**Desk with hutch for a child's or teenager's room**

**Who and why**
- Families buying a desk to last from about age eight to leaving school. Homework, drawing and a laptop share a small bedroom.
- White and traditional, to sit beside painted bedroom furniture.

**Business**
- 3,000 a year. Retail about €590; factory cost €180 or less.
- We are a furniture maker with solid-wood, panel, upholstery and finishing departments and a small metal shop. Regular suppliers cover castings, pressings, mouldings, glass, textiles and hardware.

**Fit**
- Wall space 1,350 mm wide, 650 mm deep, 1,450 mm high.
- Writing surface 730 to 790 mm above the floor.
- Chair seat 440 mm high and 430 mm wide, with 150 mm for thighs above it.
- Clear writing area at least 500 x 450 mm.
- Floors uneven by 5 mm.

**Storage**
- A4 paper flat in four closed places, A3 in another; 50 N in each.
- Closed places for pens, 20 N each; open places for small things, 70 N each.
- Drawers open at least 65% of their length, with 30 N or less.
- Room to pin up an A3 sheet.
- Cords reach the wall behind; plugs up to 40 x 20 mm.

**Strength and safety**
- 450 N spread over the writing surface: sag under 2 mm.
- Dragged when loaded: 150 N sideways at one foot.
- 100 N push or pull, fore and aft, at the top of the hutch.
- Stands with every empty drawer open.
- Must not fall on a 25 kg child who climbs on an open drawer.

**Delivery and life**
- 80 kg or less in all; no packed unit thicker than 400 mm.
- Two adults put it together with household tools.
- The hutch may be left off: no holes or marks may then show on the writing surface.

## Design

**Where the knees, the paper and the wall set the sizes**

The chair needs 440 + 150 = 590 mm of height. I put the writing surface at 762 mm and the underside of the middle drawer front at 605 mm. The kneehole is 494 mm wide.

A4 paper is 210 mm wide. A drawer box adds two 12 mm sides, and side-mounted slides take 13.2 mm each side. A 280 mm bay therefore leaves 229.6 mm inside. Two drawers stacked on each side give the four A4 places. The drawer over the kneehole is 443.6 x 426 mm inside, so A3 lies flat.

Two posts of 50 mm, two bays, two 18 mm walls and the kneehole add up to 1,190 mm. The top overhangs 14.5 mm at each end, which makes 1,219 mm.

**A hutch that leaves room to write**

Shelves right across the back are the simple layout. At 254 mm deep they would leave 318 mm of a 572 mm top, and only 396 mm of a top at the full 650 mm. The brief asks for 450 mm.

I split the hutch into two towers with a thin pinboard between them. The clear area there, inside the moulded front edge, is 558 mm wide and 536 mm deep. Each tower has two open cubbies over a small drawer, and all four shelves are alike.

The pinboard shows 503 x 410 mm of cork. The cork is 6 mm thick, bonded to a 9 mm MDF backer. A half-round notch of 32 mm radius in the rail below it passes the cords.

**Hanging seven drawers without rails between them**

Wooden runners are cheap, but they need a rail under each drawer. A 20 mm rail and its 2 mm gap under the middle drawer would cut the knee room to 583 mm. Bought ball-bearing slides use width instead of height and run easily.

The desk drawers take 450 mm slides with 340 mm of travel. The hutch drawers take 200 mm slides with 150 mm. The middle drawer and the upper side drawer hang at one height on opposite faces of the same wall, so their screw rows are staggered by 32 mm.

**Legs that come off and still take a drag**

A leg and corner post in one length would be stiffest, but the packed desk would be 572 mm thick even lying on its back. With separate legs the case packs at 322 mm.

Each beech leg has a 24.8 x 50 mm spigot in a 25 mm socket in its post. An M8 hanger bolt runs into a steel cross dowel and draws the shoulder up tight when the leg is spun on by hand.

Dragging gives 150 N x 437 mm = 65.6 Nm at the shoulder. On the spigot alone that is 65,600 / (π x 24.8³ / 32) = 44 MPa. Beech breaks at about 105 MPa.

An M6 leveller in each foot takes up 6 mm with its sleeve's full 12 mm of thread still engaged.

**Holding the hutch without touching the writing surface**

Dowels or bolts down through the top would hold the hutch well, but they leave holes when it is left off. I join the two across the back with four steel plates, 85 x 30 x 3 mm.

A 100 N push acts 524 mm above the joint and gives 52 Nm. The hutch's own weight resists about 24 Nm, which leaves about 7.1 Nm a plate. At a 4 mm hole the section is 26 x 3² / 6 = 39 mm³, so the stress is 182 MPa. Soft sheet steel usually yields at about 200 MPa, though its grade guarantees only 140. A 2 mm plate would see 410 MPa. The plates are therefore blanked from S235 steel, which guarantees 235 MPa.

A strap from the hutch's upper rail to a wall stud guards against climbing. It is missing when the hutch is left off, so the desk's upper rear rail has a wall strap of its own.

**White paint decides the materials**

Paint hides the board, so the cost aim points to MDF for wide parts. A solid 572 mm top would also move several millimetres with the seasons, and this one is glued down all round.

- **MDF parts** are cut and moulded on a CNC router; plain backs come off the panel saw. Each end panel is one 22 mm board with a 4 mm recess, which gives the look of a frame and panel without five joined pieces. Inside corners that must clear a rail get a 6 mm cutter radius, and their notches run 6 mm past the rail.
- **Posts, rails and cleats** are beech, sawn from planed stock. Dowels of 8 x 30 mm join the posts and the frame rails; the cleats are screwed.
- **Legs** are turned, then fluted three flutes at a time. A flat on the spigot sets the second position.
- **Drawer boxes** are 12 mm plywood with tongued corners, and 6 mm bottoms shut in grooves. Side and hutch drawers share one box back.
- **Handles** are die-cast zinc. Each desk uses three knobs, four swinging bails and eight mounts, so a year's 45,000 castings can carry the dies. Hollows are cored, and the M4 threads are tapped afterwards.
- **Joining plates** are pierced and blanked in one die, then zinc plated.

Slides, hanger bolts, cross dowels, levellers and their sleeves, dowels, screws and the two strap kits are bought in catalogue sizes.

**Glue first, paint next, hardware last**

1. Join the kneehole walls to the rear rails and the front top rail. Add the front rails and dust panels under the drawer stacks, then the two glued ends.
2. Add the cleats, top and back, and spray the case as a unit.
3. Screw in the slides and glue the cross dowels into the posts.
4. Glue the pinboard frame, then the inner uprights, shelves, outer uprights, cleats, top and tower backs. Spray the hutch, then fit the corkboard and slides.
5. Glue and varnish the drawer boxes. Their fronts fix through 6 mm holes, so the 2 mm gaps can be evened before tightening.
6. At home, spin on the legs, set the hutch on the desk, then screw on the plates and straps.

**Check against the brief**

- **Wall space:** met. 1,219 of 1,350 mm wide, 1,295 of 1,450 mm high and 578 of 650 mm deep over plates and screw heads.
- **Surface height:** met, 762 mm in 730 to 790.
- **Chair and thighs:** met, 605 mm high for 590 and 494 mm wide for 430.
- **Writing area:** met, 558 x 536 mm for 500 x 450.
- **Uneven floor:** met, 6 mm for 5. The levellers have no end stop and can be screwed right out, so the instructions must stop them at 6 mm. Once one is turned down off the foot, its leg rests on the sleeve's flange.
- **A4, A3 and pinned A3:** met. A4 has 229.6 x 426 mm; A3, at 420 x 297 mm, has 443.6 x 426 mm in its drawer and 503 x 410 mm of cork.
- **Pens and small things:** met, two hutch drawers and four cubbies.
- **Drawer and shelf loads:** to be tested. The slides are rated at 25 kg and 15 kg.
- **Drawer opening:** met, 76% and 75% for 65%. The 30 N limit is to be tested, since it depends on the slides' detent.
- **Plugs:** met. The notch is 25 mm high across a 40 mm width. The price is a strip only 2 mm high over the notch at the back of that rail. That stays open: a 30 mm radius would leave 4 mm and still clear a 20 mm plug.
- **Sag:** to be tested. Half the load on the front rail and half the top, glued together (I about 215,000 mm⁴ in beech terms), gives 5 x 225 x 1,090³ / (384 x 12,000 x 215,000) = 1.5 mm. The walls' help is left out.
- **Dragging:** to be tested, 44 MPa by the sum above. A foot that catches at 300 N sees twice that, with little margin. Splitting of the post's 12.5 mm socket walls has still to be worked out.
- **100 N at the hutch top:** to be tested. In S235 the plates have over a fifth in hand; soft steel of the usual strength would leave about a tenth, and the weakest that its grade allows none. An empty desk starts to tip backward at about the same push; straps can't stop that, so it must stand against the wall.
- **All drawers open:** to be tested. About 14 kg of desk drawers moving 0.34 m takes 47 Nm, and the hutch drawers about 5 Nm, from roughly 200 Nm.
- **Climbing child:** to be tested, with the hutch on and with it off. 245 N x 0.36 m = 88 Nm, plus 52 Nm for the open drawers, is under that 200 Nm, and the straps add to it. The upper strap goes with the hutch. So does half the 200 Nm: about 23 kg gives 226 N x 0.533 m - 24 Nm = 96 Nm. With all its drawers open the desk alone then faces 88 + 47 = 135 Nm with 200 - 96 = 104 Nm to resist it, and unstrapped it falls. Its own strap, 724 mm up, makes good the missing 31 Nm with a level pull of 31 / 0.724 = 43 N.
- **Mass:** about 68 kg by estimate, to be weighed.
- **Packed thickness:** met, 322 mm for the case and 267 mm for the hutch, before wrapping, of 400 mm allowed.
- **Household tools:** met. The legs turn on by hand and the rest is screws.
- **Unmarked surface:** met. Nothing locates the hutch except the plates, so it must be set flush by eye. The rear cleat screws stop 3 mm below the surface.
- **Cost:** not costed; it must be priced against the €180 before release. Painted MDF, one-board end panels, like shelves and shared box backs serve it.
- **Years of use:** not shown. Slides, drawer joints and leg sockets need a cycle test.

design.py (build123d, millimetres) builds the pieces and their assembly, and ends with product, the parts list, where each made piece names the folder of its shop programs. Part 1 of 2:

FILE: design.py
"""Writing desk with hutch. The back of the desk lies at y = 0; handed pieces are drawn for the right side."""
import itertools
from collections import defaultdict, namedtuple
from contextlib import contextmanager
from math import asin, degrees, radians, tan

from build123d import *

WIDTH, HEIGHT, HUTCH_DEPTH = 1219, 1295, 267
DESK_DEPTH, DESK_H = 572, 762

# Boards and joints
THICK, BOARD, SHELF_T = 22, 18, 16
PLY, BACK_T, THIN = 12, 9, 6  # drawer boxes (calibrated plywood), backs, bottoms
GROOVE, FIT, PLAY = 6, 0.3, 0.5  # groove depth, room beside a tongue, room round a panel
GAP = 2  # round the drawer fronts
EASE = 2  # on posts, uprights, shelves and fronts; other edges are broken by sanding and drawn sharp
EDGE_STEP, EDGE_W, NOSE_R, UNDER_R = 2, 11, 8, 4  # moulded edge of both tops
DOWEL_IN_FACE, DOWEL_IN_END = (8, 13), (8, 19)  # diameter and depth for 8 x 30 dowels
DEEP_PILOT, PILOT, SHORT_PILOT, THIN_PILOT = (2.5, 21.5), (2.5, 15.5), (2.5, 12.5), (2.5, 9.5)  # 3.5 mm screws

# Case; heights are from its underside
CASE_Z, LEG_H, POST, POST_X, SET_IN = 452, 440, 50, 570, 3
CASE_H, POST_FOOT = DESK_H - BOARD - CASE_Z, LEG_H - CASE_Z
FRONT_Y, REAR_Y = -533, -POST / 2
SPAN = POST_X - POST / 2
END_Y, END_L = (FRONT_Y + REAR_Y) / 2, REAR_Y - FRONT_Y - POST
END_X, END_RAIL_H = 4, 35  # the panel's middle lies END_X outside the post's
END_INSIDE = END_X - THICK / 2
END_STILE, END_BORDER, END_SINK = 80, 45, 4
END_RAIL_DOWELS, END_DOWELS = (10, 25), (75, 250)
POST_DOWEL = 13  # off the post's middle, so that the lower rails' dowels pass the leg's socket
RAIL_W, STACK_RAIL_H, BAY = POST - 2 * SET_IN, 30, 280
STACK_DOWELS = (-POST_DOWEL, 20), (POST_DOWEL, 9)  # y and z; the rear one lies under the dust panel's groove
FACE_Y = FRONT_Y - RAIL_W / 2
STACK_X, WALL_X = SPAN - BAY / 2, SPAN - BAY - BOARD / 2
RAIL_DOWEL_Y, TOP_SCREWS = 10, (-480, -160, 160, 480)
REAR_T, REAR_H = 25, 52
REBATE, REAR_DOWEL_Y, REAR_DOWELS = 18, REAR_Y + POST_DOWEL, (11, 27)
REBATE_Z = REAR_H - REBATE
BACK_SCREW_Z, BACK_SCREWS = REBATE_Z + REBATE / 2, (-510, -170, 170, 510)
NOTCH_R, DUST_Z = 6, 17  # corners of the wall's notches, height of the dust panels
BATTEN_H, BATTEN_SCREW = 45, 150
SLIDE_H, SLIDE_T, SLIDE_WALL = 35, 12.7, 1.2  # ball-bearing slides, as long as their drawer boxes
SLIDE_ROOM = 13.2  # a side; the slide takes 12.7 to 13.5
SET_BACK = 3  # of the slides behind a shut front
SLIDE_HOLES, SECOND_HOLES, TOWER_HOLES = (65, 225, 385), (33, 193, 353), (36, 164)  # behind the front, 32 mm system

# Leg: radius, height and rounding of each corner of its profile
GLIDE_D, GLIDE_H, GLIDE_STEM = 18, 3, 18  # M6 leveller, good for 6 of unevenness
SLEEVE_L, SLEEVE_SEAT = 12, (8, 20)  # its threaded sleeve
FLANGE_D, FLANGE_T, FLANGE_SEAT = 12, 1, 12.2  # the sleeve's flange, sunk in the foot, carries the leg
SHAFT_LOW, SHAFT_HIGH = (12.3, 37, 5), (22.7, 395, 3)
LEG_PROFILE = [(10, GLIDE_H, 1), (11, 19, 3), (14.5, 27, 12), SHAFT_LOW, SHAFT_HIGH, (24, 402, 3), (17, 409, 6),
               (17, 416, 6), (24.3, 423, 8), (24.3, 430.5, 7), (20, 435, 2.5), (22.5, 438, 2), (22.5, LEG_H, 0)]
QUIRKS, QUIRK_W = ((10.5, 19), (22, 395)), 1.1  # root radius and height of the lines under the foot's bulb and the collar
FLUTES, FLUTE_R, FLUTE_RUN = 6, 6, ((44, 0), (58, 2), (374, 2), (388, 0))  # heights and depths; both ends run out to a point
SPIGOT_D, SPIGOT_L, SPIGOT_LEAD, SOCKET = 24.8, 50, 1.5, (25, 52)  # the spigot takes the leg's bending
LEG_TOP, INDEX_L, INDEX_DEPTH = LEG_H + SPIGOT_L, 8, 2  # a flat on the spigot sets the flutes' angle
STUD_WOOD, STUD_OUT, STUD_PILOT, STUD_ROOM = 70, 40, (6.2, 73), (9, 42)  # M8 x 110 hanger bolt
CROSS_D, CROSS_L, CROSS_Z = 12, 30, LEG_TOP + 30  # M8 cross dowel in the post

# Hutch; heights are from the desk top
HUTCH_H, UPRIGHT_D = HEIGHT - BOARD - DESK_H, 254
OUTER_X = POST_X + POST / 2 - BOARD / 2
INNER_X = OUTER_X - BAY - BOARD
TOWER_X, CORK_SPAN = (OUTER_X + INNER_X) / 2, INNER_X - BOARD / 2
TOWER_Y = SET_IN + THICK - UPRIGHT_D
SHELF_D = -TOWER_Y - GAP - BACK_T
SHELF_Y, SHELF_Z = -BACK_T - SHELF_D / 2, (128, 315)
CLEAT, SIDE_FIX = 15, 72
CLEAT_UP_FIX, TOP_DOWEL, SHELF_SCREW, TOP_REBATE_R = 45, 90, 70, 4
CLEAT_X = BAY / 2 - CLEAT / 2
STILE_W, STILE_T, CORK_H, CORD_R = 27, REAR_T - BACK_T, HUTCH_H - 2 * REAR_H, 32
STILE_X, STILE_Y = CORK_SPAN - STILE_W / 2, -BACK_T - STILE_T / 2
BACKER_SCREWS = (-230, -80, 80, 230)
TOWER_RAIL_H, TOWER_RAIL_SCREW = 40, 110
PLATE_L, PLATE_W, PLATE_T, PLATE_R, PLATE_HOLE = 85, 30, 3, 4, 4
PLATE_X = 70  # to each side of a tower's middle
PLATE_SCREWS = (10, 25)  # from the edge of each rail
PLATE_HOLES = tuple(s * (z + BOARD / 2) for s in (-1, 1) for z in PLATE_SCREWS)
PLATES_X = tuple(s * TOWER_X + x for s in (-1, 1) for x in (-PLATE_X, PLATE_X))
STRAP_Z, BRACKET_T = 20, 4  # tip restraint

# Drawers
PULL_X, PULL_Z = 53, 10
Drawer = namedtuple("Drawer", "front_w front_h width height length stroke slide_holes handle_x handle_z")
STACK = Drawer(BAY - 2 * GAP, 119, BAY - 2 * SLIDE_ROOM, 90, 450, 340, SLIDE_HOLES, (-PULL_X, PULL_X), PULL_Z)
KNEEHOLE = 2 * WALL_X - BOARD
CENTRE = STACK._replace(front_w=KNEEHOLE - 2 * GAP, width=KNEEHOLE - 2 * SLIDE_ROOM, handle_x=0, handle_z=0)
TOWER = STACK._replace(front_h=134, length=200, stroke=150, slide_holes=TOWER_HOLES, handle_x=0, handle_z=0)
LOWER_Z = STACK_RAIL_H + GAP + STACK.front_h / 2
UPPER_Z, TOWER_Z = LOWER_Z + STACK.front_h + GAP, GAP + TOWER.front_h / 2
DRAWER_Y = FACE_Y + THICK
SLIDE_Y, CENTRE_SLIDE_Y = (tuple(DRAWER_Y + y for y in row) for row in (SLIDE_HOLES, SECOND_HOLES))
TOWER_SLIDE_Y = tuple(TOWER_Y + y for y in TOWER_HOLES)
RIM, BEVEL, BEVEL_ANGLE, BORDER, FIELD = 7, 4, 60, 20, 8  # moulded border: rim, bevel, land, sunk field
BEVEL_W = BEVEL * tan(radians(BEVEL_ANGLE))
TONGUE, BOTTOM_Z, FRONT_SCREW = 5, 10, 35  # lock joint, bottom's height, screws from the corners
FLOAT_HOLE = 6  # lets a front shift 1 each way until its gaps are even

# Handles; profiles as for the leg
PIVOT, BALL_R, EYE_D, EYE_PAST, WIRE_D = 18, 6.5, 6, 2, 5.6
BAIL_DROP, BAIL_KNEE, BAIL_HEEL, BAIL_BENDS = 24, 41, 37, (5, 13)
GRIP_HALF, GRIP_R, GRIP_END_R, COLLAR_R, COLLAR_W = 26, 5, 4, 4.7, 4
BAIL_TILT = degrees(asin((PIVOT - GRIP_R) / BAIL_DROP))  # past plumb, where the grip meets the front
MOUNT_PROFILE = [(14.5, 0, 0), (14.5, 2, 1), (11, 2.8, 0.5), (10, 4.3, 1.5), (4, 5.5, 2), (4, PIVOT, 0)]
KNOB_PROFILE = [(11, 0, 0), (11, 2, 1), (4.5, 3.5, 3), (4.5, 17, 2), (15.5, 18.5, 1), (15.5, 21.7, 1),
                (12, 22, 0.3), (11.6, 22.9, 0.5), (7, 23.7, 30)]
KNOB_H, TAP_DRILL, TAP_DEPTH, TAP_HOLE = 24, 3.3, 10.5, 12.5  # M4
WASHER_T = 0.5  # spring washer under each handle screw
DRAFT, CORE_D, KNOB_CORE, MOUNT_CORE = 3, 3, 19.5, 11  # cored hollows

LEFT, RIGHT, FRONT, BACK, DOWN, UP = (-1, 0, 0), (1, 0, 0), (0, -1, 0), (0, 1, 0), (0, 0, -1), (0, 0, 1)


def both(offset, middle=0):
    return middle - offset, middle + offset


def below(top, distances):
    return tuple(top - d for d in distances)


def spots(out, *xyz):
    """A place at every x, y and z given, its z axis pointing out of the face."""
    grid = itertools.product(*[v if isinstance(v, tuple) else (v,) for v in xyz])
    return [Plane(point, z_dir=out).location for point in grid]


def x_ends(x, y, z):
    return spots(LEFT, -x, y, z) + spots(RIGHT, x, y, z)


def y_ends(x, y, z):
    return spots(FRONT, x, -y, z) + spots(BACK, x, y, z)


def stack_dowels(out, x, middle=0):
    return [place for y, z in STACK_DOWELS for place in spots(out, x, middle + y, z)]


def block(x, y, z, mode=Mode.ADD):
    with Locations((x[0], y[0], z[0])):
        Box(x[1] - x[0], y[1] - y[0], z[1] - z[0], align=Align.MIN, mode=mode)


def groove(x, y, z):
    block(x, y, z, Mode.SUBTRACT)


def drill(places, diameter, depth=None):
    with Locations(*places):
        Hole(diameter / 2, depth)


def countersink(places):
    with Locations(*places):
        CounterSinkHole(2, 3.6, counter_sink_angle=90)  # 3.5 mm wood screw


def turned(profile, height):
    """Half section of a round piece that stands upright."""
    with BuildSketch(Plane.XZ) as section:
        Polygon((0, profile[0][1]), *[(r, z) for r, z, _ in profile], (0, height), align=None)
        for r, z, rounding in profile:
            if rounding:
                fillet(section.vertices().sort_by_distance((r, z, 0))[0], rounding)
    return section.sketch


# ---- Desk

def moulded_top(depth):
    def open_edges(z):
        level = top.edges().filter_by_position(Axis.Z, z - 0.01, z + 0.01)
        return [*level.filter_by(lambda e: abs(e.center().X) > WIDTH / 2 - 1), level.sort_by(Axis.Y)[0]]

    with BuildPart() as top:
        block(both(WIDTH / 2), (-depth, 0), (0, BOARD - EDGE_STEP))
        fillet(open_edges(BOARD - EDGE_STEP), NOSE_R)
        fillet(open_edges(0), UNDER_R)
        block(both(WIDTH / 2 - EDGE_W), (EDGE_W - depth, 0), (BOARD - EDGE_STEP, BOARD))
    return top.part


def make_desk_top():
    with BuildPart() as top:
        add(moulded_top(DESK_DEPTH))
        drill(spots(DOWN, TOP_SCREWS, FRONT_Y, 0), *PILOT)
        for x in (0, *both(STACK_X)):
            drill(spots(DOWN, both(CLEAT_UP_FIX, x), -REAR_T - CLEAT / 2, 0), *PILOT)
    return top.part


def flute_line():
    """Radius and height of the flute's centre of curvature along its run."""
    (r0, z0, _), (r1, z1, _) = SHAFT_LOW, SHAFT_HIGH
    return [(r0 + (r1 - r0) * (z - z0) / (z1 - z0) - depth + FLUTE_R, z) for z, depth in FLUTE_RUN]


INDEX_FLAT = (SPIGOT_D / 2 - INDEX_DEPTH, SPIGOT_D / 2), both(SPIGOT_D / 2), (LEG_TOP - INDEX_L, LEG_TOP)


def make_leg():
    with BuildPart() as flute:
        with BuildLine(Plane.XZ) as run:
            FilletPolyline(flute_line(), radius=4 * FLUTE_R)
        with BuildSketch(Plane(run.wire() @ 0, x_dir=BACK, z_dir=run.wire() % 0)):
            Circle(FLUTE_R)
        sweep(path=run.wire())
    with BuildPart() as leg:
        revolve(turned(LEG_PROFILE, LEG_H), Axis.Z)
        with BuildSketch(Plane.XZ):
            with Locations(*QUIRKS):
                Rectangle(POST, QUIRK_W, align=Align.MIN)
        revolve(axis=Axis.Z, mode=Mode.SUBTRACT)
        with BuildSketch(Plane.XY.offset(LEG_H)):
            Circle(SPIGOT_D / 2)
        extrude(amount=SPIGOT_L)
        chamfer(leg.edges().sort_by(Axis.Z)[-1], SPIGOT_LEAD)
        groove(*INDEX_FLAT)
        with PolarLocations(0, FLUTES):
            add(flute.part, mode=Mode.SUBTRACT)
        drill(spots(UP, 0, 0, LEG_TOP), *STUD_PILOT)
        drill(spots(DOWN, 0, 0, GLIDE_H), *SLEEVE_SEAT)
        drill(spots(DOWN, 0, 0, GLIDE_H), FLANGE_SEAT, FLANGE_T)
    return leg.part


def corner_post(toward_end, rail_holes):
    with BuildPart() as post:
        with BuildSketch(Plane.XY.offset(POST_FOOT)):
            RectangleRounded(POST, POST, EASE)
        extrude(amount=DESK_H - BOARD - LEG_H)
        drill(spots(DOWN, 0, 0, POST_FOOT), *SOCKET)
        with Locations(*spots(DOWN, 0, 0, POST_FOOT + SOCKET[1])):  # the drill's cone leads the hanger bolt in
            CounterSinkHole(STUD_ROOM[0] / 2, SOCKET[0] / 2, STUD_ROOM[1], 118)
        drill(spots(LEFT, -POST / 2, 0, CROSS_Z - CASE_Z), CROSS_D, (POST + CROSS_L) / 2 + PLAY)
        for x, heights in ((POST_DOWEL, END_RAIL_DOWELS), (END_X, END_DOWELS)):
            drill(spots(toward_end, x, toward_end[1] * POST / 2, heights), *DOWEL_IN_FACE)
        drill(rail_holes, *DOWEL_IN_FACE)
    return post.part


def make_right_front_post():
    return corner_post(BACK, stack_dowels(LEFT, -POST / 2) + spots(LEFT, -POST / 2, both(RAIL_DOWEL_Y), CASE_H - BOARD / 2))


def make_right_rear_post():
    return corner_post(FRONT, spots(LEFT, -POST / 2, REAR_DOWEL_Y - REAR_Y, REAR_DOWELS + below(CASE_H, REAR_DOWELS)))


def make_left_front_post():
    return mirror(make_right_front_post(), Plane.YZ)


def make_left_rear_post():
    return mirror(make_right_rear_post(), Plane.YZ)


END_RECESS = ((END_X + THICK / 2 - END_SINK, END_X + THICK / 2), both(END_L / 2 - END_STILE),
              (END_RAIL_H + END_BORDER, CASE_H - END_BORDER))


def make_end_panel():
    with BuildPart() as panel:
        block(both(THICK / 2, END_X), both(END_L / 2), (END_RAIL_H, CASE_H))
        groove(*END_RECESS)  # frame and panel routed from one board
        drill(y_ends(END_X, END_L / 2, END_DOWELS), *DOWEL_IN_END)
        drill(spots(LEFT, END_INSIDE, both(BATTEN_SCREW), (LOWER_Z, UPPER_Z)), *SHORT_PILOT)
    return panel.part


def make_end_rail():
    with BuildPart() as rail:
        block((-POST / 2, POST / 2 - SET_IN), both(END_L / 2), (0, END_RAIL_H))
        drill(y_ends(POST_DOWEL, END_L / 2, END_RAIL_DOWELS), *DOWEL_IN_END)
    return rail.part


def make_slide_batten():  # packs the end panel out to the posts
    with BuildPart() as batten:
        block((-POST / 2, END_INSIDE), both(END_L / 2 - PLAY), both(BATTEN_H / 2))
        countersink(spots(LEFT, -POST / 2, both(BATTEN_SCREW), 0))
        drill(spots(LEFT, -POST / 2, tuple(y - END_Y for y in SLIDE_Y), 0), *PILOT)
    return batten.part


def make_top_rail():
    with BuildPart() as rail:
        Box(2 * SPAN, RAIL_W, BOARD)
        drill(x_ends(SPAN, both(RAIL_DOWEL_Y), 0), *DOWEL_IN_END)
        drill(spots(DOWN, both(WALL_X), both(RAIL_DOWEL_Y), -BOARD / 2), *DOWEL_IN_FACE)
        countersink(spots(DOWN, TOP_SCREWS, 0, -BOARD / 2))
    return rail.part


DUST_GROOVE = both(BAY / 2), (RAIL_W / 2 - GROOVE, RAIL_W / 2), (DUST_Z, DUST_Z + THIN + PLAY)


def make_stack_rail():
    with BuildPart() as rail:
        block(both(BAY / 2), both(RAIL_W / 2), (0, STACK_RAIL_H))
        groove(*DUST_GROOVE)
        drill(stack_dowels(LEFT, -BAY / 2) + stack_dowels(RIGHT, BAY / 2), *DOWEL_IN_END)
    return rail.part


def rail_rebate(span):
    return both(span), (-BACK_T, 0), (REBATE_Z, REAR_H)


def rebated_rail(span, screws, dowel_y=REAR_DOWEL_Y):
    """A rail at the back, its rebate upward; the upper rails are fitted upside down."""
    with BuildPart() as rail:
        block(both(span), (-REAR_T, 0), (0, REAR_H))
        groove(*rail_rebate(span))
        drill(x_ends(span, dowel_y, REAR_DOWELS), *DOWEL_IN_END)
        drill(spots(BACK, screws, -BACK_T, BACK_SCREW_Z), *SHORT_PILOT)
    return rail.part


def make_lower_rear_rail():
    with BuildPart() as rail:
        add(rebated_rail(SPAN, BACK_SCREWS))
        drill(spots(FRONT, both(WALL_X), -REAR_T, REAR_DOWELS), *DOWEL_IN_FACE)
        with BuildSketch(Plane.XZ.offset(REAR_T)):  # stopped grooves for the dust panels
            with Locations(*[(x, DUST_Z + (THIN + PLAY) / 2) for x in both(STACK_X)]):
                SlotCenterToCenter(BAY, THIN + PLAY)
        extrude(amount=-GROOVE, mode=Mode.SUBTRACT)
    return rail.part


def make_upper_rear_rail():
    with BuildPart() as rail:
        add(rebated_rail(SPAN, BACK_SCREWS))
        drill(spots(FRONT, both(WALL_X), -REAR_T, REAR_DOWELS), *DOWEL_IN_FACE)
        drill(spots(BACK, PLATES_X, 0, PLATE_SCREWS), PILOT[0])
        drill(spots(BACK, 0, 0, STRAP_Z), *DEEP_PILOT)
        for x in (0, *both(STACK_X)):
            drill(spots(FRONT, both(SIDE_FIX, x), -REAR_T, CLEAT / 2), *PILOT)
    return rail.part


WALL_NOTCHES = [(both(BOARD / 2), (FACE_Y, FACE_Y + RAIL_W + NOTCH_R), (CASE_H - BOARD, CASE_H)),
                (both(BOARD / 2), (-REAR_T, -BACK_T), (0, REAR_H + NOTCH_R)),
                (both(BOARD / 2), (-REAR_T, -BACK_T), (CASE_H - REAR_H - NOTCH_R, CASE_H))]


def make_right_kneehole_wall():
    with BuildPart() as wall:
        block(both(BOARD / 2), (FACE_Y, -BACK_T), (0, CASE_H))
        for extent in WALL_NOTCHES:
            groove(*extent)
        fillet(wall.edges().filter_by(Axis.X).filter_by(lambda e: e.is_interior), NOTCH_R)
        drill(spots(BACK, 0, -REAR_T, REAR_DOWELS + below(CASE_H, REAR_DOWELS)), *DOWEL_IN_END)
        drill(spots(UP, 0, both(RAIL_DOWEL_Y, FRONT_Y), CASE_H - BOARD), *DOWEL_IN_END)
        drill(stack_dowels(RIGHT, BOARD / 2, FRONT_Y), *DOWEL_IN_FACE)
        drill(spots(RIGHT, BOARD / 2, SLIDE_Y, LOWER_Z), *PILOT)
        drill(spots(RIGHT, BOARD / 2, SLIDE_Y + CENTRE_SLIDE_Y, UPPER_Z), PILOT[0])  # a slide on each face
    return wall.part


def make_left_kneehole_wall():
    return mirror(make_right_kneehole_wall(), Plane.YZ)


def make_dust_panel():
    with BuildPart() as panel:
        block(both(BAY / 2 - PLAY), (FACE_Y + RAIL_W - GROOVE + PLAY, GROOVE - PLAY - REAR_T), (0, THIN))
    return panel.part


def back_panel(span, height, screws):
    with BuildPart() as panel:
        block(both(span - PLAY), (-BACK_T, 0), (REBATE_Z + PLAY, height - REBATE_Z - PLAY))
        countersink(spots(BACK, screws, 0, (BACK_SCREW_Z, height - BACK_SCREW_Z)))
    return panel.part


def make_desk_back():
    return back_panel(SPAN, CASE_H, BACK_SCREWS)


# ---- Hutch

TOP_REBATES = [(both(BAY / 2 + BOARD / 2 + TOP_REBATE_R, x), (-BACK_T, 0), (0, GROOVE)) for x in both(TOWER_X)]


def make_hutch_top():
    with BuildPart() as top:
        add(moulded_top(HUTCH_DEPTH))
        for extent in TOP_REBATES:  # stopped rebates for the tower backs
            groove(*extent)
            fillet(top.edges(Select.LAST).filter_by(Axis.Z).group_by(Axis.Y)[0], TOP_REBATE_R)
        drill(spots(DOWN, both(OUTER_X) + both(INNER_X), both(TOP_DOWEL, SHELF_Y), 0), *DOWEL_IN_FACE)
    return top.part


def upright_rebate(toward_tower):
    return sorted((0, toward_tower[0] * BOARD / 2)), (-BACK_T, 0), (0, HUTCH_H)

def upright(toward_tower):
    x = toward_tower[0] * BOARD / 2
    with BuildPart() as board:
        block(both(BOARD / 2), (-UPRIGHT_D, 0), (0, HUTCH_H))
        fillet(board.edges().filter_by(Axis.Z).group_by(Axis.Y)[0], EASE)
        groove(*upright_rebate(toward_tower))
        drill(spots(toward_tower, x, both(SIDE_FIX, SHELF_Y), SHELF_Z), *DOWEL_IN_FACE)
        drill(spots(toward_tower, x, both(SIDE_FIX, SHELF_Y), HUTCH_H - CLEAT / 2), *PILOT)
        drill(spots(toward_tower, x, TOWER_SLIDE_Y, TOWER_Z), *SHORT_PILOT)
        drill(spots(UP, 0, both(TOP_DOWEL, SHELF_Y), HUTCH_H), *DOWEL_IN_END)
    return board.part


def make_right_outer_upright():
    return upright(LEFT)


def make_left_outer_upright():
    return upright(RIGHT)


def make_right_inner_upright():
    with BuildPart() as board:
        add(upright(RIGHT))
        drill(spots(LEFT, -BOARD / 2, STILE_Y, REAR_DOWELS + below(HUTCH_H, REAR_DOWELS)), *DOWEL_IN_FACE)
    return board.part

def make_left_inner_upright():
    return mirror(make_right_inner_upright(), Plane.YZ)


def make_shelf():
    with BuildPart() as shelf:
        Box(BAY, SHELF_D, SHELF_T)
        fillet(shelf.edges().filter_by(Axis.X).group_by(Axis.Y)[0], EASE)
        drill(x_ends(BAY / 2, both(SIDE_FIX), 0), *DOWEL_IN_END)
        drill(spots(BACK, both(SHELF_SCREW), SHELF_D / 2, 0), *DEEP_PILOT)
    return shelf.part


def make_hutch_cleat():
    with BuildPart() as strip:
        Box(CLEAT, SHELF_D, CLEAT)
        countersink(spots(LEFT, -CLEAT / 2, both(SIDE_FIX), 0))
    return strip.part


def make_desk_cleat():
    with BuildPart() as strip:
        add(make_hutch_cleat())
        countersink(spots(DOWN, 0, both(CLEAT_UP_FIX), -CLEAT / 2))
    return strip.part


def make_tower_back():
    with BuildPart() as panel:
        block(both(BAY / 2 + BOARD / 2 - PLAY), (-BACK_T, 0), (PLAY, HUTCH_H + GROOVE - PLAY))
        countersink(spots(BACK, both(SHELF_SCREW), 0, SHELF_Z) + spots(BACK, both(TOWER_RAIL_SCREW), 0, TOWER_RAIL_H / 2))
        drill(spots(BACK, both(PLATE_X), 0, PLATE_SCREWS), PLATE_HOLE)
    return panel.part


def make_tower_rail():  # stiffens the foot of the tower back and takes the joining plates' screws
    with BuildPart() as rail:
        block(both(BAY / 2 - PLAY), (-REAR_T, -BACK_T), (0, TOWER_RAIL_H))
        drill(spots(BACK, both(TOWER_RAIL_SCREW), -BACK_T, TOWER_RAIL_H / 2), PILOT[0])
        drill(spots(BACK, both(PLATE_X), -BACK_T, PLATE_SCREWS), PILOT[0])
    return rail.part


def cork_rail():
    with BuildPart() as rail:
        add(rebated_rail(CORK_SPAN, BACKER_SCREWS, STILE_Y))
        drill(spots(UP, both(STILE_X), STILE_Y, REAR_H), *DOWEL_IN_FACE)
    return rail.part


def make_lower_cork_rail():
    with BuildPart() as rail:
        add(cork_rail())
        with BuildSketch(Plane.XZ):  # cord notch
            Circle(CORD_R)
        extrude(amount=REAR_T, mode=Mode.SUBTRACT)
    return rail.part


def make_upper_cork_rail():
    with BuildPart() as rail:
        add(cork_rail())
        drill(spots(BACK, 0, 0, STRAP_Z), *DEEP_PILOT)
    return rail.part


def make_cork_stile():
    with BuildPart() as stile:
        Box(STILE_W, STILE_T, CORK_H)
        drill(spots(UP, 0, 0, CORK_H / 2) + spots(DOWN, 0, 0, -CORK_H / 2), *DOWEL_IN_END)
    return stile.part


def make_cork_backer():
    return back_panel(CORK_SPAN, HUTCH_H, BACKER_SCREWS)


def make_cork_sheet():
    with BuildPart() as cork:
        Box(2 * (CORK_SPAN - STILE_W - PLAY), THIN, CORK_H - 2 * PLAY)
    return cork.part


def make_joining_plate():
    with BuildPart() as plate:
        with BuildSketch():
            RectangleRounded(PLATE_W, PLATE_L, PLATE_R)
        extrude(amount=PLATE_T)
        drill(spots(UP, 0, PLATE_HOLES, PLATE_T), PLATE_HOLE)
    return plate.part


# ---- Drawers; each is placed by the middle of its front's rear face

def drawer_front(d):
    with BuildPart() as front:
        block(both(d.front_w / 2), (-THICK, 0), both(d.front_h / 2))
        fillet(front.edges().group_by(Axis.Y)[0], EASE)
        with BuildSketch(Plane.XZ.offset(THICK)):
            Rectangle(d.front_w - 2 * RIM, d.front_h - 2 * RIM)
        extrude(amount=-BEVEL, taper=BEVEL_ANGLE, mode=Mode.SUBTRACT)
        groove(*front_sinking(d, BORDER, FIELD))
        drill(spots(BACK, d.handle_x, 0, d.handle_z), 4.5)
        drill(spots(BACK, both(d.width / 2 - FRONT_SCREW), 0, 0), *THIN_PILOT)
    return front.part


def front_sinking(d, margin, depth):
    return both(d.front_w / 2 - margin), (-THICK, depth - THICK), both(d.front_h / 2 - margin)


def bottom_groove_z(d):
    return BOTTOM_Z - d.height / 2, BOTTOM_Z - d.height / 2 + THIN + PLAY


def side_grooves(d):
    x = PLY - GROOVE, PLY
    dados = [both((TONGUE + FIT) / 2, y) for y in both(d.length / 2 - PLY + TONGUE / 2)]
    return [(x, both(d.length / 2), bottom_groove_z(d))] + [(x, y, both(d.height / 2)) for y in dados]


def drawer_side(d):
    with BuildPart() as side:
        block((0, PLY), both(d.length / 2), both(d.height / 2))
        for extent in side_grooves(d):
            groove(*extent)
        drill(spots(LEFT, 0, tuple(y - d.length / 2 for y in d.slide_holes), 0), *THIN_PILOT)
    return side.part


def end_cuts(d):
    """The groove for the bottom, then the two rebates that leave the tongues."""
    shoulder, tip = d.width / 2 - PLY, d.width / 2 - PLY + GROOVE - PLAY
    rebates = [(x, (0, PLY - TONGUE), both(d.height / 2)) for x in ((-tip, -shoulder), (shoulder, tip))]
    return [(both(tip), (PLY - GROOVE, PLY), bottom_groove_z(d))] + rebates


def drawer_end(d):
    with BuildPart() as end:
        block(both(d.width / 2 - PLY + GROOVE - PLAY), (0, PLY), both(d.height / 2))
        for extent in end_cuts(d):
            groove(*extent)
    return end.part


def box_front(d):
    with BuildPart() as end:
        add(drawer_end(d))
        drill(spots(BACK, d.handle_x, PLY, d.handle_z) + spots(BACK, both(d.width / 2 - FRONT_SCREW), PLY, 0), FLOAT_HOLE)
    return end.part


def drawer_bottom(d):
    margin = 2 * (PLY - GROOVE + PLAY)
    with BuildPart() as bottom:
        Box(d.width - margin, d.length - margin, THIN)
    return bottom.part


def make_desk_drawer_side(): return drawer_side(STACK)
def make_hutch_drawer_side(): return drawer_side(TOWER)
def make_side_drawer_front(): return drawer_front(STACK)
def make_centre_drawer_front(): return drawer_front(CENTRE)
def make_hutch_drawer_front(): return drawer_front(TOWER)
def make_side_box_front(): return box_front(STACK)
def make_centre_box_front(): return box_front(CENTRE)
def make_hutch_box_front(): return box_front(TOWER)
def make_side_drawer_back(): return drawer_end(STACK)  # the hutch drawers take it too
def make_centre_drawer_back(): return drawer_end(CENTRE)
def make_side_drawer_bottom(): return drawer_bottom(STACK)
def make_centre_drawer_bottom(): return drawer_bottom(CENTRE)
def make_hutch_drawer_bottom(): return drawer_bottom(TOWER)


# ---- Handles

def core(depth):
    Cone(CORE_D / 2, CORE_D / 3, depth, align=(Align.CENTER, Align.CENTER, Align.MIN), mode=Mode.SUBTRACT)


def knob_casting():
    with BuildPart() as knob:
        revolve(turned(KNOB_PROFILE, KNOB_H), Axis.Z)
        core(KNOB_CORE)
    return knob.part


def mount_casting():
    with BuildPart() as mount:
        revolve(turned(MOUNT_PROFILE, PIVOT), Axis.Z)
        with Locations((0, 0, PIVOT)):
            Sphere(BALL_R)
        core(MOUNT_CORE)
        with BuildSketch(Plane.YZ.offset(EYE_PAST)):  # blind eye for the bail
            with Locations((0, PIVOT)):
                Circle(EYE_D / 2)
        extrude(amount=-EYE_PAST - BALL_R, taper=-DRAFT, mode=Mode.SUBTRACT)
    return mount.part


def tapped(casting):
    with BuildPart() as handle:
        add(casting)
        drill(spots(DOWN, 0, 0, 0), TAP_DRILL, TAP_HOLE)
        drill(spots(DOWN, 0, 0, 0), 4, TAP_DEPTH)
    return handle.part


def make_knob():
    return tapped(knob_casting())


def make_bail_mount():
    return tapped(mount_casting())


def make_bail():
    tip, barrel, neck = PULL_X + EYE_PAST - PLAY - WIRE_D / 2, GRIP_HALF - COLLAR_W, WIRE_D / 2 + 0.6
    with BuildPart() as bail:
        with BuildLine() as arm:
            FilletPolyline((tip, 0), (BAIL_KNEE, 0), (BAIL_HEEL, -BAIL_DROP), (barrel, -BAIL_DROP), radius=BAIL_BENDS)
        with BuildSketch(Plane.YZ.offset(tip)):
            Circle(WIRE_D / 2)
        sweep(path=arm.line)
        with Locations((tip, 0)):
            Sphere(WIRE_D / 2, arc_size1=0, align=None, rotation=(0, 90, 0))
        mirror(about=Plane.YZ)
        with BuildSketch(Pos(0, -BAIL_DROP)):  # barrel grip between two collars
            with BuildLine():
                ThreePointArc((-barrel, GRIP_END_R), (0, GRIP_R), (barrel, GRIP_END_R))
                for s in (-1, 1):
                    ThreePointArc((s * barrel, GRIP_END_R), (s * (barrel + COLLAR_W / 2), COLLAR_R), (s * GRIP_HALF, neck))
                Polyline((-GRIP_HALF, neck), (-GRIP_HALF - 1, 0), (GRIP_HALF + 1, 0), (GRIP_HALF, neck))
            make_face()
        revolve(axis=Axis((0, -BAIL_DROP, 0), RIGHT))
        with BuildSketch(Pos(0, -BAIL_DROP)):  # the grip is cored from behind
            SlotOverall(2 * barrel - CORE_D, CORE_D)
        extrude(amount=-GRIP_R - 1, taper=-DRAFT, mode=Mode.SUBTRACT)
        fillet(bail.faces().filter_by(Plane.XY).edges(), 0.5)
    return bail.part


# ---- Bought parts; pan heads and cross dowels are drawn without their drives

def make_wood_screw(d, length):
    with BuildPart() as screw:
        with BuildSketch(Plane.XZ):
            Polygon((0, -length), (d / 2, 1.2 * d - length), (d / 2, -d / 2), (d, 0), (0, 0), align=None)
        revolve(axis=Axis.Z)
        with PolarLocations(0, 2, angular_range=180):
            Box(3.6, 0.9, 2.4, mode=Mode.SUBTRACT)
    return screw.part


def make_pan_screw(d, length, head_d, head_h, point=0.5):
    with BuildPart() as screw:
        revolve(turned([(head_d / 2, 0, 0), (head_d / 2, head_h, head_h * 0.7)], head_h), Axis.Z)
        Cylinder(d / 2, length, align=(Align.CENTER, Align.CENTER, Align.MAX))
        chamfer(screw.edges().sort_by(Axis.Z)[0], point)
    return screw.part


def make_dowel():  # 12 deep in a face, 18 in an end; 8 mm over its flutes, drawn plain at 7.9
    with BuildPart() as dowel:
        with Locations((0, 0, 3)):
            Cylinder(3.95, 30)
        chamfer(dowel.edges().filter_by(GeomType.CIRCLE), 1)
    return dowel.part


def make_cross_dowel():
    with BuildPart() as nut:
        Cylinder(CROSS_D / 2 - 0.05, CROSS_L, rotation=(0, 90, 0))
        Hole(4)
    return nut.part


def make_hanger_bolt():  # M8 above the leg, wood thread within it
    with BuildPart() as bolt:
        with Locations((0, 0, (STUD_OUT - STUD_WOOD) / 2)):
            Cylinder(4, STUD_OUT + STUD_WOOD)
        chamfer(bolt.edges().filter_by(GeomType.CIRCLE), 1)
    return bolt.part


def make_leveller():
    with BuildPart() as glide:
        revolve(turned([(GLIDE_D / 2, 0, 1.5), (GLIDE_D / 2, GLIDE_H, 0)], GLIDE_H), Axis.Z)
        Cylinder(3, GLIDE_H + GLIDE_STEM, align=(Align.CENTER, Align.CENTER, Align.MIN))
    return glide.part


def make_disc(diameter, thickness, bore=0):
    with BuildPart() as disc:
        Cylinder(diameter / 2, thickness, align=(Align.CENTER, Align.CENTER, Align.MIN))
        if bore:
            Hole(bore / 2)
    return disc.part


def make_leveller_sleeve():  # its ribs are drawn plain
    with BuildPart() as sleeve:
        add(make_disc(7.9, SLEEVE_L, 6))
        add(make_disc(FLANGE_D, FLANGE_T, 6))
    return sleeve.part


def make_tip_restraint():
    with BuildPart() as restraint:
        block(both(8), (0, BRACKET_T), both(15))
        block(both(4), (2, BRACKET_T), (-300, -15))
        countersink(spots(BACK, 0, BRACKET_T, 0))
    return restraint.part


def make_slide_channel(d, more_holes=()):
    end = SET_BACK + d.length
    with BuildPart() as channel:
        block((2 - SLIDE_T, 0), (SET_BACK, end), both(SLIDE_H / 2))
        groove((-SLIDE_T, -SLIDE_WALL), (SET_BACK, end - SLIDE_WALL), both(SLIDE_H / 2 - SLIDE_WALL))
        drill(spots(RIGHT, 0, d.slide_holes + more_holes, 0), 4)
    return channel.part


def make_slide_runner(d):
    end = SET_BACK + d.length
    with BuildPart() as runner:
        block((-SLIDE_T, -SLIDE_WALL - PLAY), (SET_BACK, end - SLIDE_WALL), both(SLIDE_H / 2 - SLIDE_WALL - 0.05))
        groove((SLIDE_WALL - SLIDE_T, 0), (SET_BACK, end), both(SLIDE_H / 2 - 3))
        drill(spots(LEFT, -SLIDE_T, d.slide_holes, 0), 4)
    return runner.part


# ---- Places, glue and order of assembly

places, joins, order, fitted = defaultdict(list), [], [], []
bodies, joints = {"frame": []}, []
CASE, HUTCH = Pos(0, 0, CASE_Z), Pos(0, 0, DESK_H)
ROUND, OVER = Rot(0, 0, 180), Rot(0, 180, 0)
SIDES = ((-1, "Left", LEFT, RIGHT), (1, "Right", RIGHT, LEFT))  # sign, hand, outward, inward


def put(piece, where, way=UP, glue=(), travel=60):
    """One step: copies of a piece come from one side, and are glued to the copies named."""
    names = []
    for place in where if isinstance(where, list) else [where]:
        places[piece].append(place)
        names.append(f"{piece}-{len(places[piece])}")
    joins.extend([name, other, "glue"] for name in names for other in glue)
    order.append({"put": names, "from": way, "travel": travel})
    fitted.extend(names)
    return names


def fix(piece, frame, way, x, y, z, glue=(), travel=55):
    return put(piece, frame * spots(way, x, y, z), way, glue, travel)


@contextmanager
def unit(name, way, travel=60):
    """What is built aside and then fitted as one."""
    start = len(order)
    yield
    order[start:] = [{"group": name, "steps": order[start:]}, {"put": ["@" + name], "from": way, "travel": travel}]


def fit_channel(at, toward_drawer, holes=SLIDE_HOLES, channel="Slide channel", screw="Channel screw"):
    put(channel, at * (Rot() if toward_drawer == LEFT else OVER), FRONT, travel=DESK_DEPTH)
    fix(screw, at, toward_drawer, toward_drawer[0] * SLIDE_WALL, holes, 0)


def fit_strip(piece, place, way):
    strip = put(piece, place, way)
    put("Long screw", place * spots(LEFT, -CLEAT / 2, both(SIDE_FIX), 0), way, travel=40)
    return strip


def build_end(s, hand, inward, front_dowels, rear_dowels):
    middle = CASE * Pos(s * POST_X, END_Y)
    post = put(f"{hand} front post", CASE * Pos(s * POST_X, FRONT_Y), glue=front_dowels)
    for piece, offset, heights in (("End rail", POST_DOWEL, END_RAIL_DOWELS), ("End panel", END_X, END_DOWELS)):
        x = s * (POST_X + offset)
        dowels = fix("Dowel", CASE, BACK, x, END_Y - END_L / 2, heights, post)
        board = put(piece, middle * (ROUND if s < 0 else Rot()), BACK, dowels + post)
        rear_dowels = rear_dowels + board + put("Dowel", CASE * spots(FRONT, x, END_Y + END_L / 2, heights), BACK, board)
    put(f"{hand} rear post", CASE * Pos(s * POST_X, REAR_Y), BACK, rear_dowels)
    for z in (LOWER_Z, UPPER_Z):
        put("Slide batten", middle * Pos(0, 0, z) * (OVER if s < 0 else Rot()), inward, board)
        fix("Long screw", CASE, inward, s * SPAN, both(BATTEN_SCREW, END_Y), z)


def build_case():
    upper_z, front_y = below(CASE_H, REAR_DOWELS), both(RAIL_DOWEL_Y, FRONT_Y)
    lower, walls, behind, above = put("Lower rear rail", CASE), {}, [], []
    for s, hand, outward, inward in SIDES:
        dowels = fix("Dowel", CASE, FRONT, s * WALL_X, -REAR_T, REAR_DOWELS, lower)
        walls[s] = wall = put(f"{hand} kneehole wall", CASE * Pos(s * WALL_X, 0), FRONT, dowels + lower)
        behind += wall + put("Dowel", CASE * spots(FRONT, s * WALL_X, -REAR_T, upper_z), BACK, wall)
        above += wall + put("Dowel", CASE * spots(DOWN, s * WALL_X, front_y, CASE_H - BOARD), UP, wall)
    upper = put("Upper rear rail", CASE * Pos(0, 0, CASE_H) * OVER, BACK, behind)
    top_rail = put("Top rail", CASE * Pos(0, FRONT_Y, CASE_H - BOARD / 2), UP, above)
    for s, hand, outward, inward in SIDES:
        def dowelled(rail, y, z):
            return rail + put("Dowel", CASE * spots(inward, s * SPAN, y, z), outward, rail)

        dowels = put("Dowel", CASE * stack_dowels(outward, s * (SPAN - BAY), FRONT_Y), outward, walls[s])
        stack_rail = put("Stack rail", CASE * Pos(s * STACK_X, FRONT_Y), outward, dowels + walls[s])
        put("Dust panel", CASE * Pos(s * STACK_X, 0, DUST_Z), outward, stack_rail + lower, 300)
        front = stack_rail + put("Dowel", CASE * stack_dowels(inward, s * SPAN, FRONT_Y), outward, stack_rail)
        front += dowelled(top_rail, front_y, CASE_H - BOARD / 2)
        rear = dowelled(lower, REAR_DOWEL_Y, REAR_DOWELS) + dowelled(upper, REAR_DOWEL_Y, upper_z)
        with unit(f"{hand} end", outward):
            build_end(s, hand, inward, front, rear)
    cleats = [CASE * Pos(x, -REAR_T - CLEAT / 2, CASE_H - CLEAT / 2) * Rot(0, 0, 90) for x in (0, *both(STACK_X))]
    for place in cleats:
        fit_strip("Desk cleat", place, FRONT)
    put("Desk top", CASE * Pos(0, 0, CASE_H), UP, top_rail + upper + walls[-1] + walls[1] + ["End panel-1", "End panel-2"])
    fix("Long screw", CASE, DOWN, TOP_SCREWS, FRONT_Y, CASE_H - BOARD)
    put("Long screw", [c * s for c in cleats for s in spots(DOWN, 0, both(CLEAT_UP_FIX), -CLEAT / 2)], DOWN, travel=40)
    put("Desk back", CASE, BACK)
    fix("Short screw", CASE, BACK, BACK_SCREWS, 0, (BACK_SCREW_Z, CASE_H - BACK_SCREW_Z))


def fit_out_case():
    """Slides and legs go onto the glued case once it is painted."""
    for s, hand, outward, inward in SIDES:
        fit_channel(CASE * Pos(s * KNEEHOLE / 2, DRAWER_Y, UPPER_Z), inward, SECOND_HOLES)
        for z in (LOWER_Z, UPPER_Z):
            fit_channel(CASE * Pos(s * (SPAN - BAY), DRAWER_Y, z), outward)
            fit_channel(CASE * Pos(s * SPAN, DRAWER_Y, z), inward)
        for end, y in (("front", FRONT_Y), ("rear", REAR_Y)):
            at = Pos(s * POST_X, y)
            put("Cross dowel", at * Pos(0, 0, CROSS_Z), inward, [f"{hand} {end} post-1"])
            with unit(f"{hand} {end} leg", DOWN, 2 * SPIGOT_L + STUD_OUT):
                build_leg(f"{hand.lower()} {end} leveller", at)


def build_leg(leveller, at):
    leg = put("Leg", at)
    put("Hanger bolt", at * Pos(0, 0, LEG_TOP), travel=STUD_WOOD + 10)
    put("Leveller sleeve", at * Pos(0, 0, GLIDE_H), DOWN, leg)
    bodies[leveller] = put("Leveller", at, DOWN)
    joints.append({"name": leveller, "type": "screw", "on": "frame", "moves": leveller, "at": at.position, "axis": DOWN,
                   "pitch": 1, "range": [0, 360 * (GLIDE_STEM + 1)], "comes_out": True})


def build_pull(name, at):
    facing = at * Pos(0, FIELD - THICK, PULL_Z) * Rot(90, 0, 0)
    put("Bail mount", facing * Pos(PULL_X, 0), FRONT)
    put("Bail", facing * Pos(0, 0, PIVOT), LEFT)
    bodies[f"{name} bail"] = [fitted.pop()]
    put("Bail mount", facing * ROUND * Pos(PULL_X, 0), LEFT, travel=10)
    joints.append({"name": f"{name} bail", "type": "hinge", "on": name, "moves": f"{name} bail",
                   "at": places["Bail"][-1].position, "axis": LEFT, "range": [-BAIL_TILT, 180 + BAIL_TILT], "holds_by": "hand"})

def build_drawer(name, kind, d, at):
    side, runner = ("Hutch drawer side", "Hutch slide runner") if d is TOWER else ("Desk drawer side", "Slide runner")
    back = "Centre drawer back" if d is CENTRE else "Side drawer back"
    start, middle = len(fitted), at * Pos(0, d.length / 2)
    joints.append({"name": name, "type": "slide", "on": "frame", "moves": name, "at": at.position, "axis": FRONT,
                   "range": [0, d.stroke]})
    with unit(name, FRONT, d.length + 60):
        ends = put(f"{kind} box front", at)
        left = put(side, middle * Pos(-d.width / 2, 0), LEFT, ends)
        ends = ends + put(back, at * Pos(0, d.length) * ROUND, RIGHT, left)
        bottom = put(f"{kind} drawer bottom", middle * Pos(0, 0, BOTTOM_Z + (THIN - d.height) / 2), RIGHT, left + ends, 500)
        put(side, middle * Pos(d.width / 2, 0) * ROUND, RIGHT, ends + bottom)
        for s, _, outward, _ in SIDES:  # the glued box is varnished before its runners and front go on
            put(runner, at * Pos(s * (d.width / 2 + SLIDE_T), 0) * (OVER if s < 0 else Rot()), outward)
            fix("Slide screw", at, outward, s * (d.width / 2 + SLIDE_WALL), d.slide_holes, 0)
        put(f"{kind} drawer front", at, FRONT)
        fix("Front screw", at, BACK, both(d.width / 2 - FRONT_SCREW), PLY, 0)
        if d is STACK:
            with unit(f"{name} pull", FRONT):
                build_pull(name, at)
        else:
            fix("Knob", at, FRONT, 0, FIELD - THICK, 0)
        fix("Spring washer", at, BACK, d.handle_x, PLY, d.handle_z)
        fix("Handle screw", at, BACK, d.handle_x, PLY + WASHER_T, d.handle_z)
    bodies[name] = fitted[start:]


def build_hutch():
    lower, stiles, on_top, uprights = put("Lower cork rail", HUTCH), [], [], {}
    shelf_y = both(SIDE_FIX, SHELF_Y)
    for x in both(STILE_X):
        dowel = fix("Dowel", HUTCH, UP, x, STILE_Y, REAR_H, lower)
        stile = put("Cork stile", HUTCH * Pos(x, STILE_Y, HUTCH_H / 2), UP, dowel + lower)
        stiles += stile + put("Dowel", HUTCH * spots(DOWN, x, STILE_Y, HUTCH_H - REAR_H), UP, stile)
    upper = put("Upper cork rail", HUTCH * Pos(0, 0, HUTCH_H) * OVER, UP, stiles)
    for s, hand, outward, inward in SIDES:
        tower, frame, shelves = HUTCH * Pos(s * TOWER_X, SHELF_Y), [f"Cork stile-{1 if s < 0 else 2}"], []
        for rail, z in ((lower, REAR_DOWELS), (upper, below(HUTCH_H, REAR_DOWELS))):
            frame += rail + put("Dowel", HUTCH * spots(inward, s * CORK_SPAN, STILE_Y, z), outward, rail)
        inner = put(f"{hand} inner upright", HUTCH * Pos(s * INNER_X, 0), outward, frame)
        for z in SHELF_Z:
            dowels = fix("Dowel", HUTCH, outward, s * (TOWER_X - BAY / 2), shelf_y, z, inner)
            shelf = put("Shelf", tower * Pos(0, 0, z), outward, dowels + inner)
            shelves += shelf + put("Dowel", HUTCH * spots(inward, s * (TOWER_X + BAY / 2), shelf_y, z), outward, shelf)
        outer = put(f"{hand} outer upright", HUTCH * Pos(s * OUTER_X, 0), outward, shelves)
        uprights[s] = inner + outer
        for board, x in ((inner, INNER_X), (outer, OUTER_X)):
            on_top += board + put("Dowel", HUTCH * spots(DOWN, s * x, both(TOP_DOWEL, SHELF_Y), HUTCH_H), UP, board)
        for turn, way in ((Rot(), LEFT), (ROUND, RIGHT)):
            on_top += fit_strip("Hutch cleat", tower * turn * Pos(CLEAT_X, 0, HUTCH_H - CLEAT / 2), way)
    top = put("Hutch top", HUTCH * Pos(0, 0, HUTCH_H), UP, on_top + upper)
    for s, hand, _, _ in SIDES:
        tower = HUTCH * Pos(s * TOWER_X, 0)
        with unit(f"{hand} tower back", BACK):
            back = put("Tower back", tower, glue=uprights[s] + top)
            put("Tower rail", tower, FRONT, back)
            fix("Short screw", tower, BACK, both(TOWER_RAIL_SCREW), 0, TOWER_RAIL_H / 2)
        fix("Long screw", tower, BACK, both(SHELF_SCREW), 0, SHELF_Z)


def fit_out_hutch():
    """Corkboard, slides and drawers go into the glued hutch once it is painted."""
    with unit("corkboard", BACK):
        backer = put("Cork backer", HUTCH)
        put("Cork sheet", HUTCH * Pos(0, -BACK_T - THIN / 2, HUTCH_H / 2), FRONT, backer)
    fix("Short screw", HUTCH, BACK, BACKER_SCREWS, 0, (BACK_SCREW_Z, HUTCH_H - BACK_SCREW_Z))
    for s, hand, _, _ in SIDES:
        at = HUTCH * Pos(s * TOWER_X, TOWER_Y, TOWER_Z)
        for x, toward_drawer in zip(both(BAY / 2), (RIGHT, LEFT)):
            fit_channel(at * Pos(x, 0), toward_drawer, TOWER_HOLES, "Hutch slide channel", "Hutch channel screw")
        build_drawer(f"{hand.lower()} hutch drawer", "Hutch", TOWER, at)


def build_all():
    build_case()
    fit_out_case()
    with unit("hutch", UP):
        build_hutch()
        fit_out_hutch()
    for s, hand, _, _ in SIDES:
        for level, z in (("upper", UPPER_Z), ("lower", LOWER_Z)):
            build_drawer(f"{level} {hand.lower()} drawer", "Side", STACK, CASE * Pos(s * STACK_X, DRAWER_Y, z))
    build_drawer("centre drawer", "Centre", CENTRE, CASE * Pos(0, DRAWER_Y, UPPER_Z))
    seam = HUTCH * Pos(0, 0, -BOARD / 2)
    put("Joining plate", [seam * Pos(x, 0) * Rot(-90, 0, 0) for x in PLATES_X], BACK)
    fix("Plate screw", seam, BACK, PLATES_X, PLATE_T, PLATE_HOLES)
    for rail_top in (HUTCH_H, -BOARD):  # the desk keeps its own strap when the hutch is left off
        put("Tip restraint", HUTCH * Pos(0, 0, rail_top - STRAP_Z), BACK)
        fix("Short screw", HUTCH, BACK, 0, BRACKET_T, rail_top - STRAP_Z)


def copies(piece, shape):
    return [place * shape for place in places[piece]]


def made(material, finish, *names, **more):
    return {n: {"folder": n.lower().replace(" ", "_"), "material": material, "finish": finish, **more} for n in names}


def thread(male, d, pitch, to, start=0):
    return {"male": male, "d": d, "pitch": pitch, "from": [0, 0, start], "to": [0, 0, to]}


if __name__ == "__main__":
    build_all()
    assembly = Compound(children=[
        *copies("Desk top", make_desk_top()),  # Desk top
        *copies("Leg", make_leg()),  # Leg
        *copies("Right front post", make_right_front_post()),  # Right front post
        *copies("Right rear post", make_right_rear_post()),  # Right rear post
        *copies("Left front post", make_left_front_post()),  # Left front post
        *copies("Left rear post", make_left_rear_post()),  # Left rear post
        *copies("End panel", make_end_panel()),  # End panel
        *copies("End rail", make_end_rail()),  # End rail
        *copies("Slide batten", make_slide_batten()),  # Slide batten
        *copies("Top rail", make_top_rail()),  # Top rail
        *copies("Stack rail", make_stack_rail()),  # Stack rail
        *copies("Lower rear rail", make_lower_rear_rail()),  # Lower rear rail
        *copies("Upper rear rail", make_upper_rear_rail()),  # Upper rear rail
        *copies("Right kneehole wall", make_right_kneehole_wall()),  # Right kneehole wall
        *copies("Left kneehole wall", make_left_kneehole_wall()),  # Left kneehole wall
        *copies("Dust panel", make_dust_panel()),  # Dust panel
        *copies("Desk back", make_desk_back()),  # Desk back
        *copies("Hutch top", make_hutch_top()),  # Hutch top
        *copies("Right outer upright", make_right_outer_upright()),  # Right outer upright
        *copies("Left outer upright", make_left_outer_upright()),  # Left outer upright
        *copies("Right inner upright", make_right_inner_upright()),  # Right inner upright
        *copies("Left inner upright", make_left_inner_upright()),  # Left inner upright
        *copies("Shelf", make_shelf()),  # Shelf
        *copies("Tower rail", make_tower_rail()),  # Tower rail
        *copies("Hutch cleat", make_hutch_cleat()),  # Hutch cleat
        *copies("Desk cleat", make_desk_cleat()),  # Desk cleat
        *copies("Tower back", make_tower_back()),  # Tower back
        *copies("Lower cork rail", make_lower_cork_rail()),  # Lower cork rail
        *copies("Upper cork rail", make_upper_cork_rail()),  # Upper cork rail
        *copies("Cork stile", make_cork_stile()),  # Cork stile
        *copies("Cork backer", make_cork_backer()),  # Cork backer
        *copies("Cork sheet", make_cork_sheet()),  # Cork sheet
        *copies("Joining plate", make_joining_plate()),  # Joining plate
        *copies("Desk drawer side", make_desk_drawer_side()),  # Desk drawer side
        *copies("Hutch drawer side", make_hutch_drawer_side()),  # Hutch drawer side
        *copies("Side drawer front", make_side_drawer_front()),  # Side drawer front
        *copies("Centre drawer front", make_centre_drawer_front()),  # Centre drawer front
        *copies("Hutch drawer front", make_hutch_drawer_front()),  # Hutch drawer front
        *copies("Side box front", make_side_box_front()),  # Side box front
        *copies("Centre box front", make_centre_box_front()),  # Centre box front
        *copies("Hutch box front", make_hutch_box_front()),  # Hutch box front
        *copies("Side drawer back", make_side_drawer_back()),  # Side drawer back
        *copies("Centre drawer back", make_centre_drawer_back()),  # Centre drawer back
        *copies("Side drawer bottom", make_side_drawer_bottom()),  # Side drawer bottom
        *copies("Centre drawer bottom", make_centre_drawer_bottom()),  # Centre drawer bottom
        *copies("Hutch drawer bottom", make_hutch_drawer_bottom()),  # Hutch drawer bottom
        *copies("Knob", make_knob()),  # Knob
        *copies("Bail mount", make_bail_mount()),  # Bail mount
        *copies("Bail", make_bail()),  # Bail
        *copies("Slide channel", make_slide_channel(STACK, SECOND_HOLES)),  # Slide channel
        *copies("Slide runner", make_slide_runner(STACK)),  # Slide runner
        *copies("Hutch slide channel", make_slide_channel(TOWER)),  # Hutch slide channel
        *copies("Hutch slide runner", make_slide_runner(TOWER)),  # Hutch slide runner
        *copies("Tip restraint", make_tip_restraint()),  # Tip restraint
        *copies("Dowel", make_dowel()),  # Dowel
        *copies("Hanger bolt", make_hanger_bolt()),  # Hanger bolt
        *copies("Cross dowel", make_cross_dowel()),  # Cross dowel
        *copies("Leveller", make_leveller()),  # Leveller
        *copies("Leveller sleeve", make_leveller_sleeve()),  # Leveller sleeve
        *copies("Plate screw", make_pan_screw(3.5, 25, 6.6, 2.9, 1.4)),  # Plate screw
        *copies("Handle screw", make_pan_screw(4, 35, 8, 3.1)),  # Handle screw
        *copies("Slide screw", make_pan_screw(3.5, 9.5, 6.6, 2.9, 1.4)),  # Slide screw
        *copies("Channel screw", make_pan_screw(3.5, 16, 6.6, 2.9, 1.4)),  # Channel screw
        *copies("Hutch channel screw", make_pan_screw(3.5, 13, 6.6, 2.9, 1.4)),  # Hutch channel screw
        *copies("Front screw", make_pan_screw(3.5, 20, 10, 2.5, 1.4)),  # Front screw
        *copies("Spring washer", make_disc(9, WASHER_T, 4.3)),  # Spring washer
        *copies("Long screw", make_wood_screw(3.5, 30)),  # Long screw
        *copies("Short screw", make_wood_screw(3.5, 20)),  # Short screw
    ])

    WHITE = "#f0ede2 paint"  # case and hutch are sprayed after gluing; legs, fronts and cork backer singly
    PEWTER = "#6a6156 nickel"  # plated over copper, darkened and lacquered
    SLIDE, HUTCH_SLIDE = (f"ball-bearing drawer slide {d.length} x {SLIDE_H} x {SLIDE_T}, {kg} kg, {d.stroke} travel, "
                          "with hold-in detent and release lever" for d, kg in ((STACK, 25), (TOWER, 15)))
    STEEL = {"material": "steel", "finish": "zinc steel"}
    product = {
        "name": "Writing desk with hutch",
        "yearly": 3000,
        "pieces": {
            **made("MDF", WHITE, "Desk top", "End panel", "Left kneehole wall", "Right kneehole wall", "Desk back",
                   "Hutch top", "Left outer upright", "Right outer upright", "Left inner upright", "Right inner upright",
                   "Shelf", "Tower back", "Cork backer",
                   "Side drawer front", "Centre drawer front", "Hutch drawer front"),
            **made("beech", WHITE, "Leg", "Left front post", "Right front post", "Left rear post", "Right rear post",
                   "End rail", "Slide batten", "Top rail", "Stack rail", "Lower rear rail", "Upper rear rail",
                   "Lower cork rail", "Upper cork rail", "Cork stile", "Hutch cleat", "Desk cleat", "Tower rail"),
            **made("plywood", WHITE, "Dust panel"),
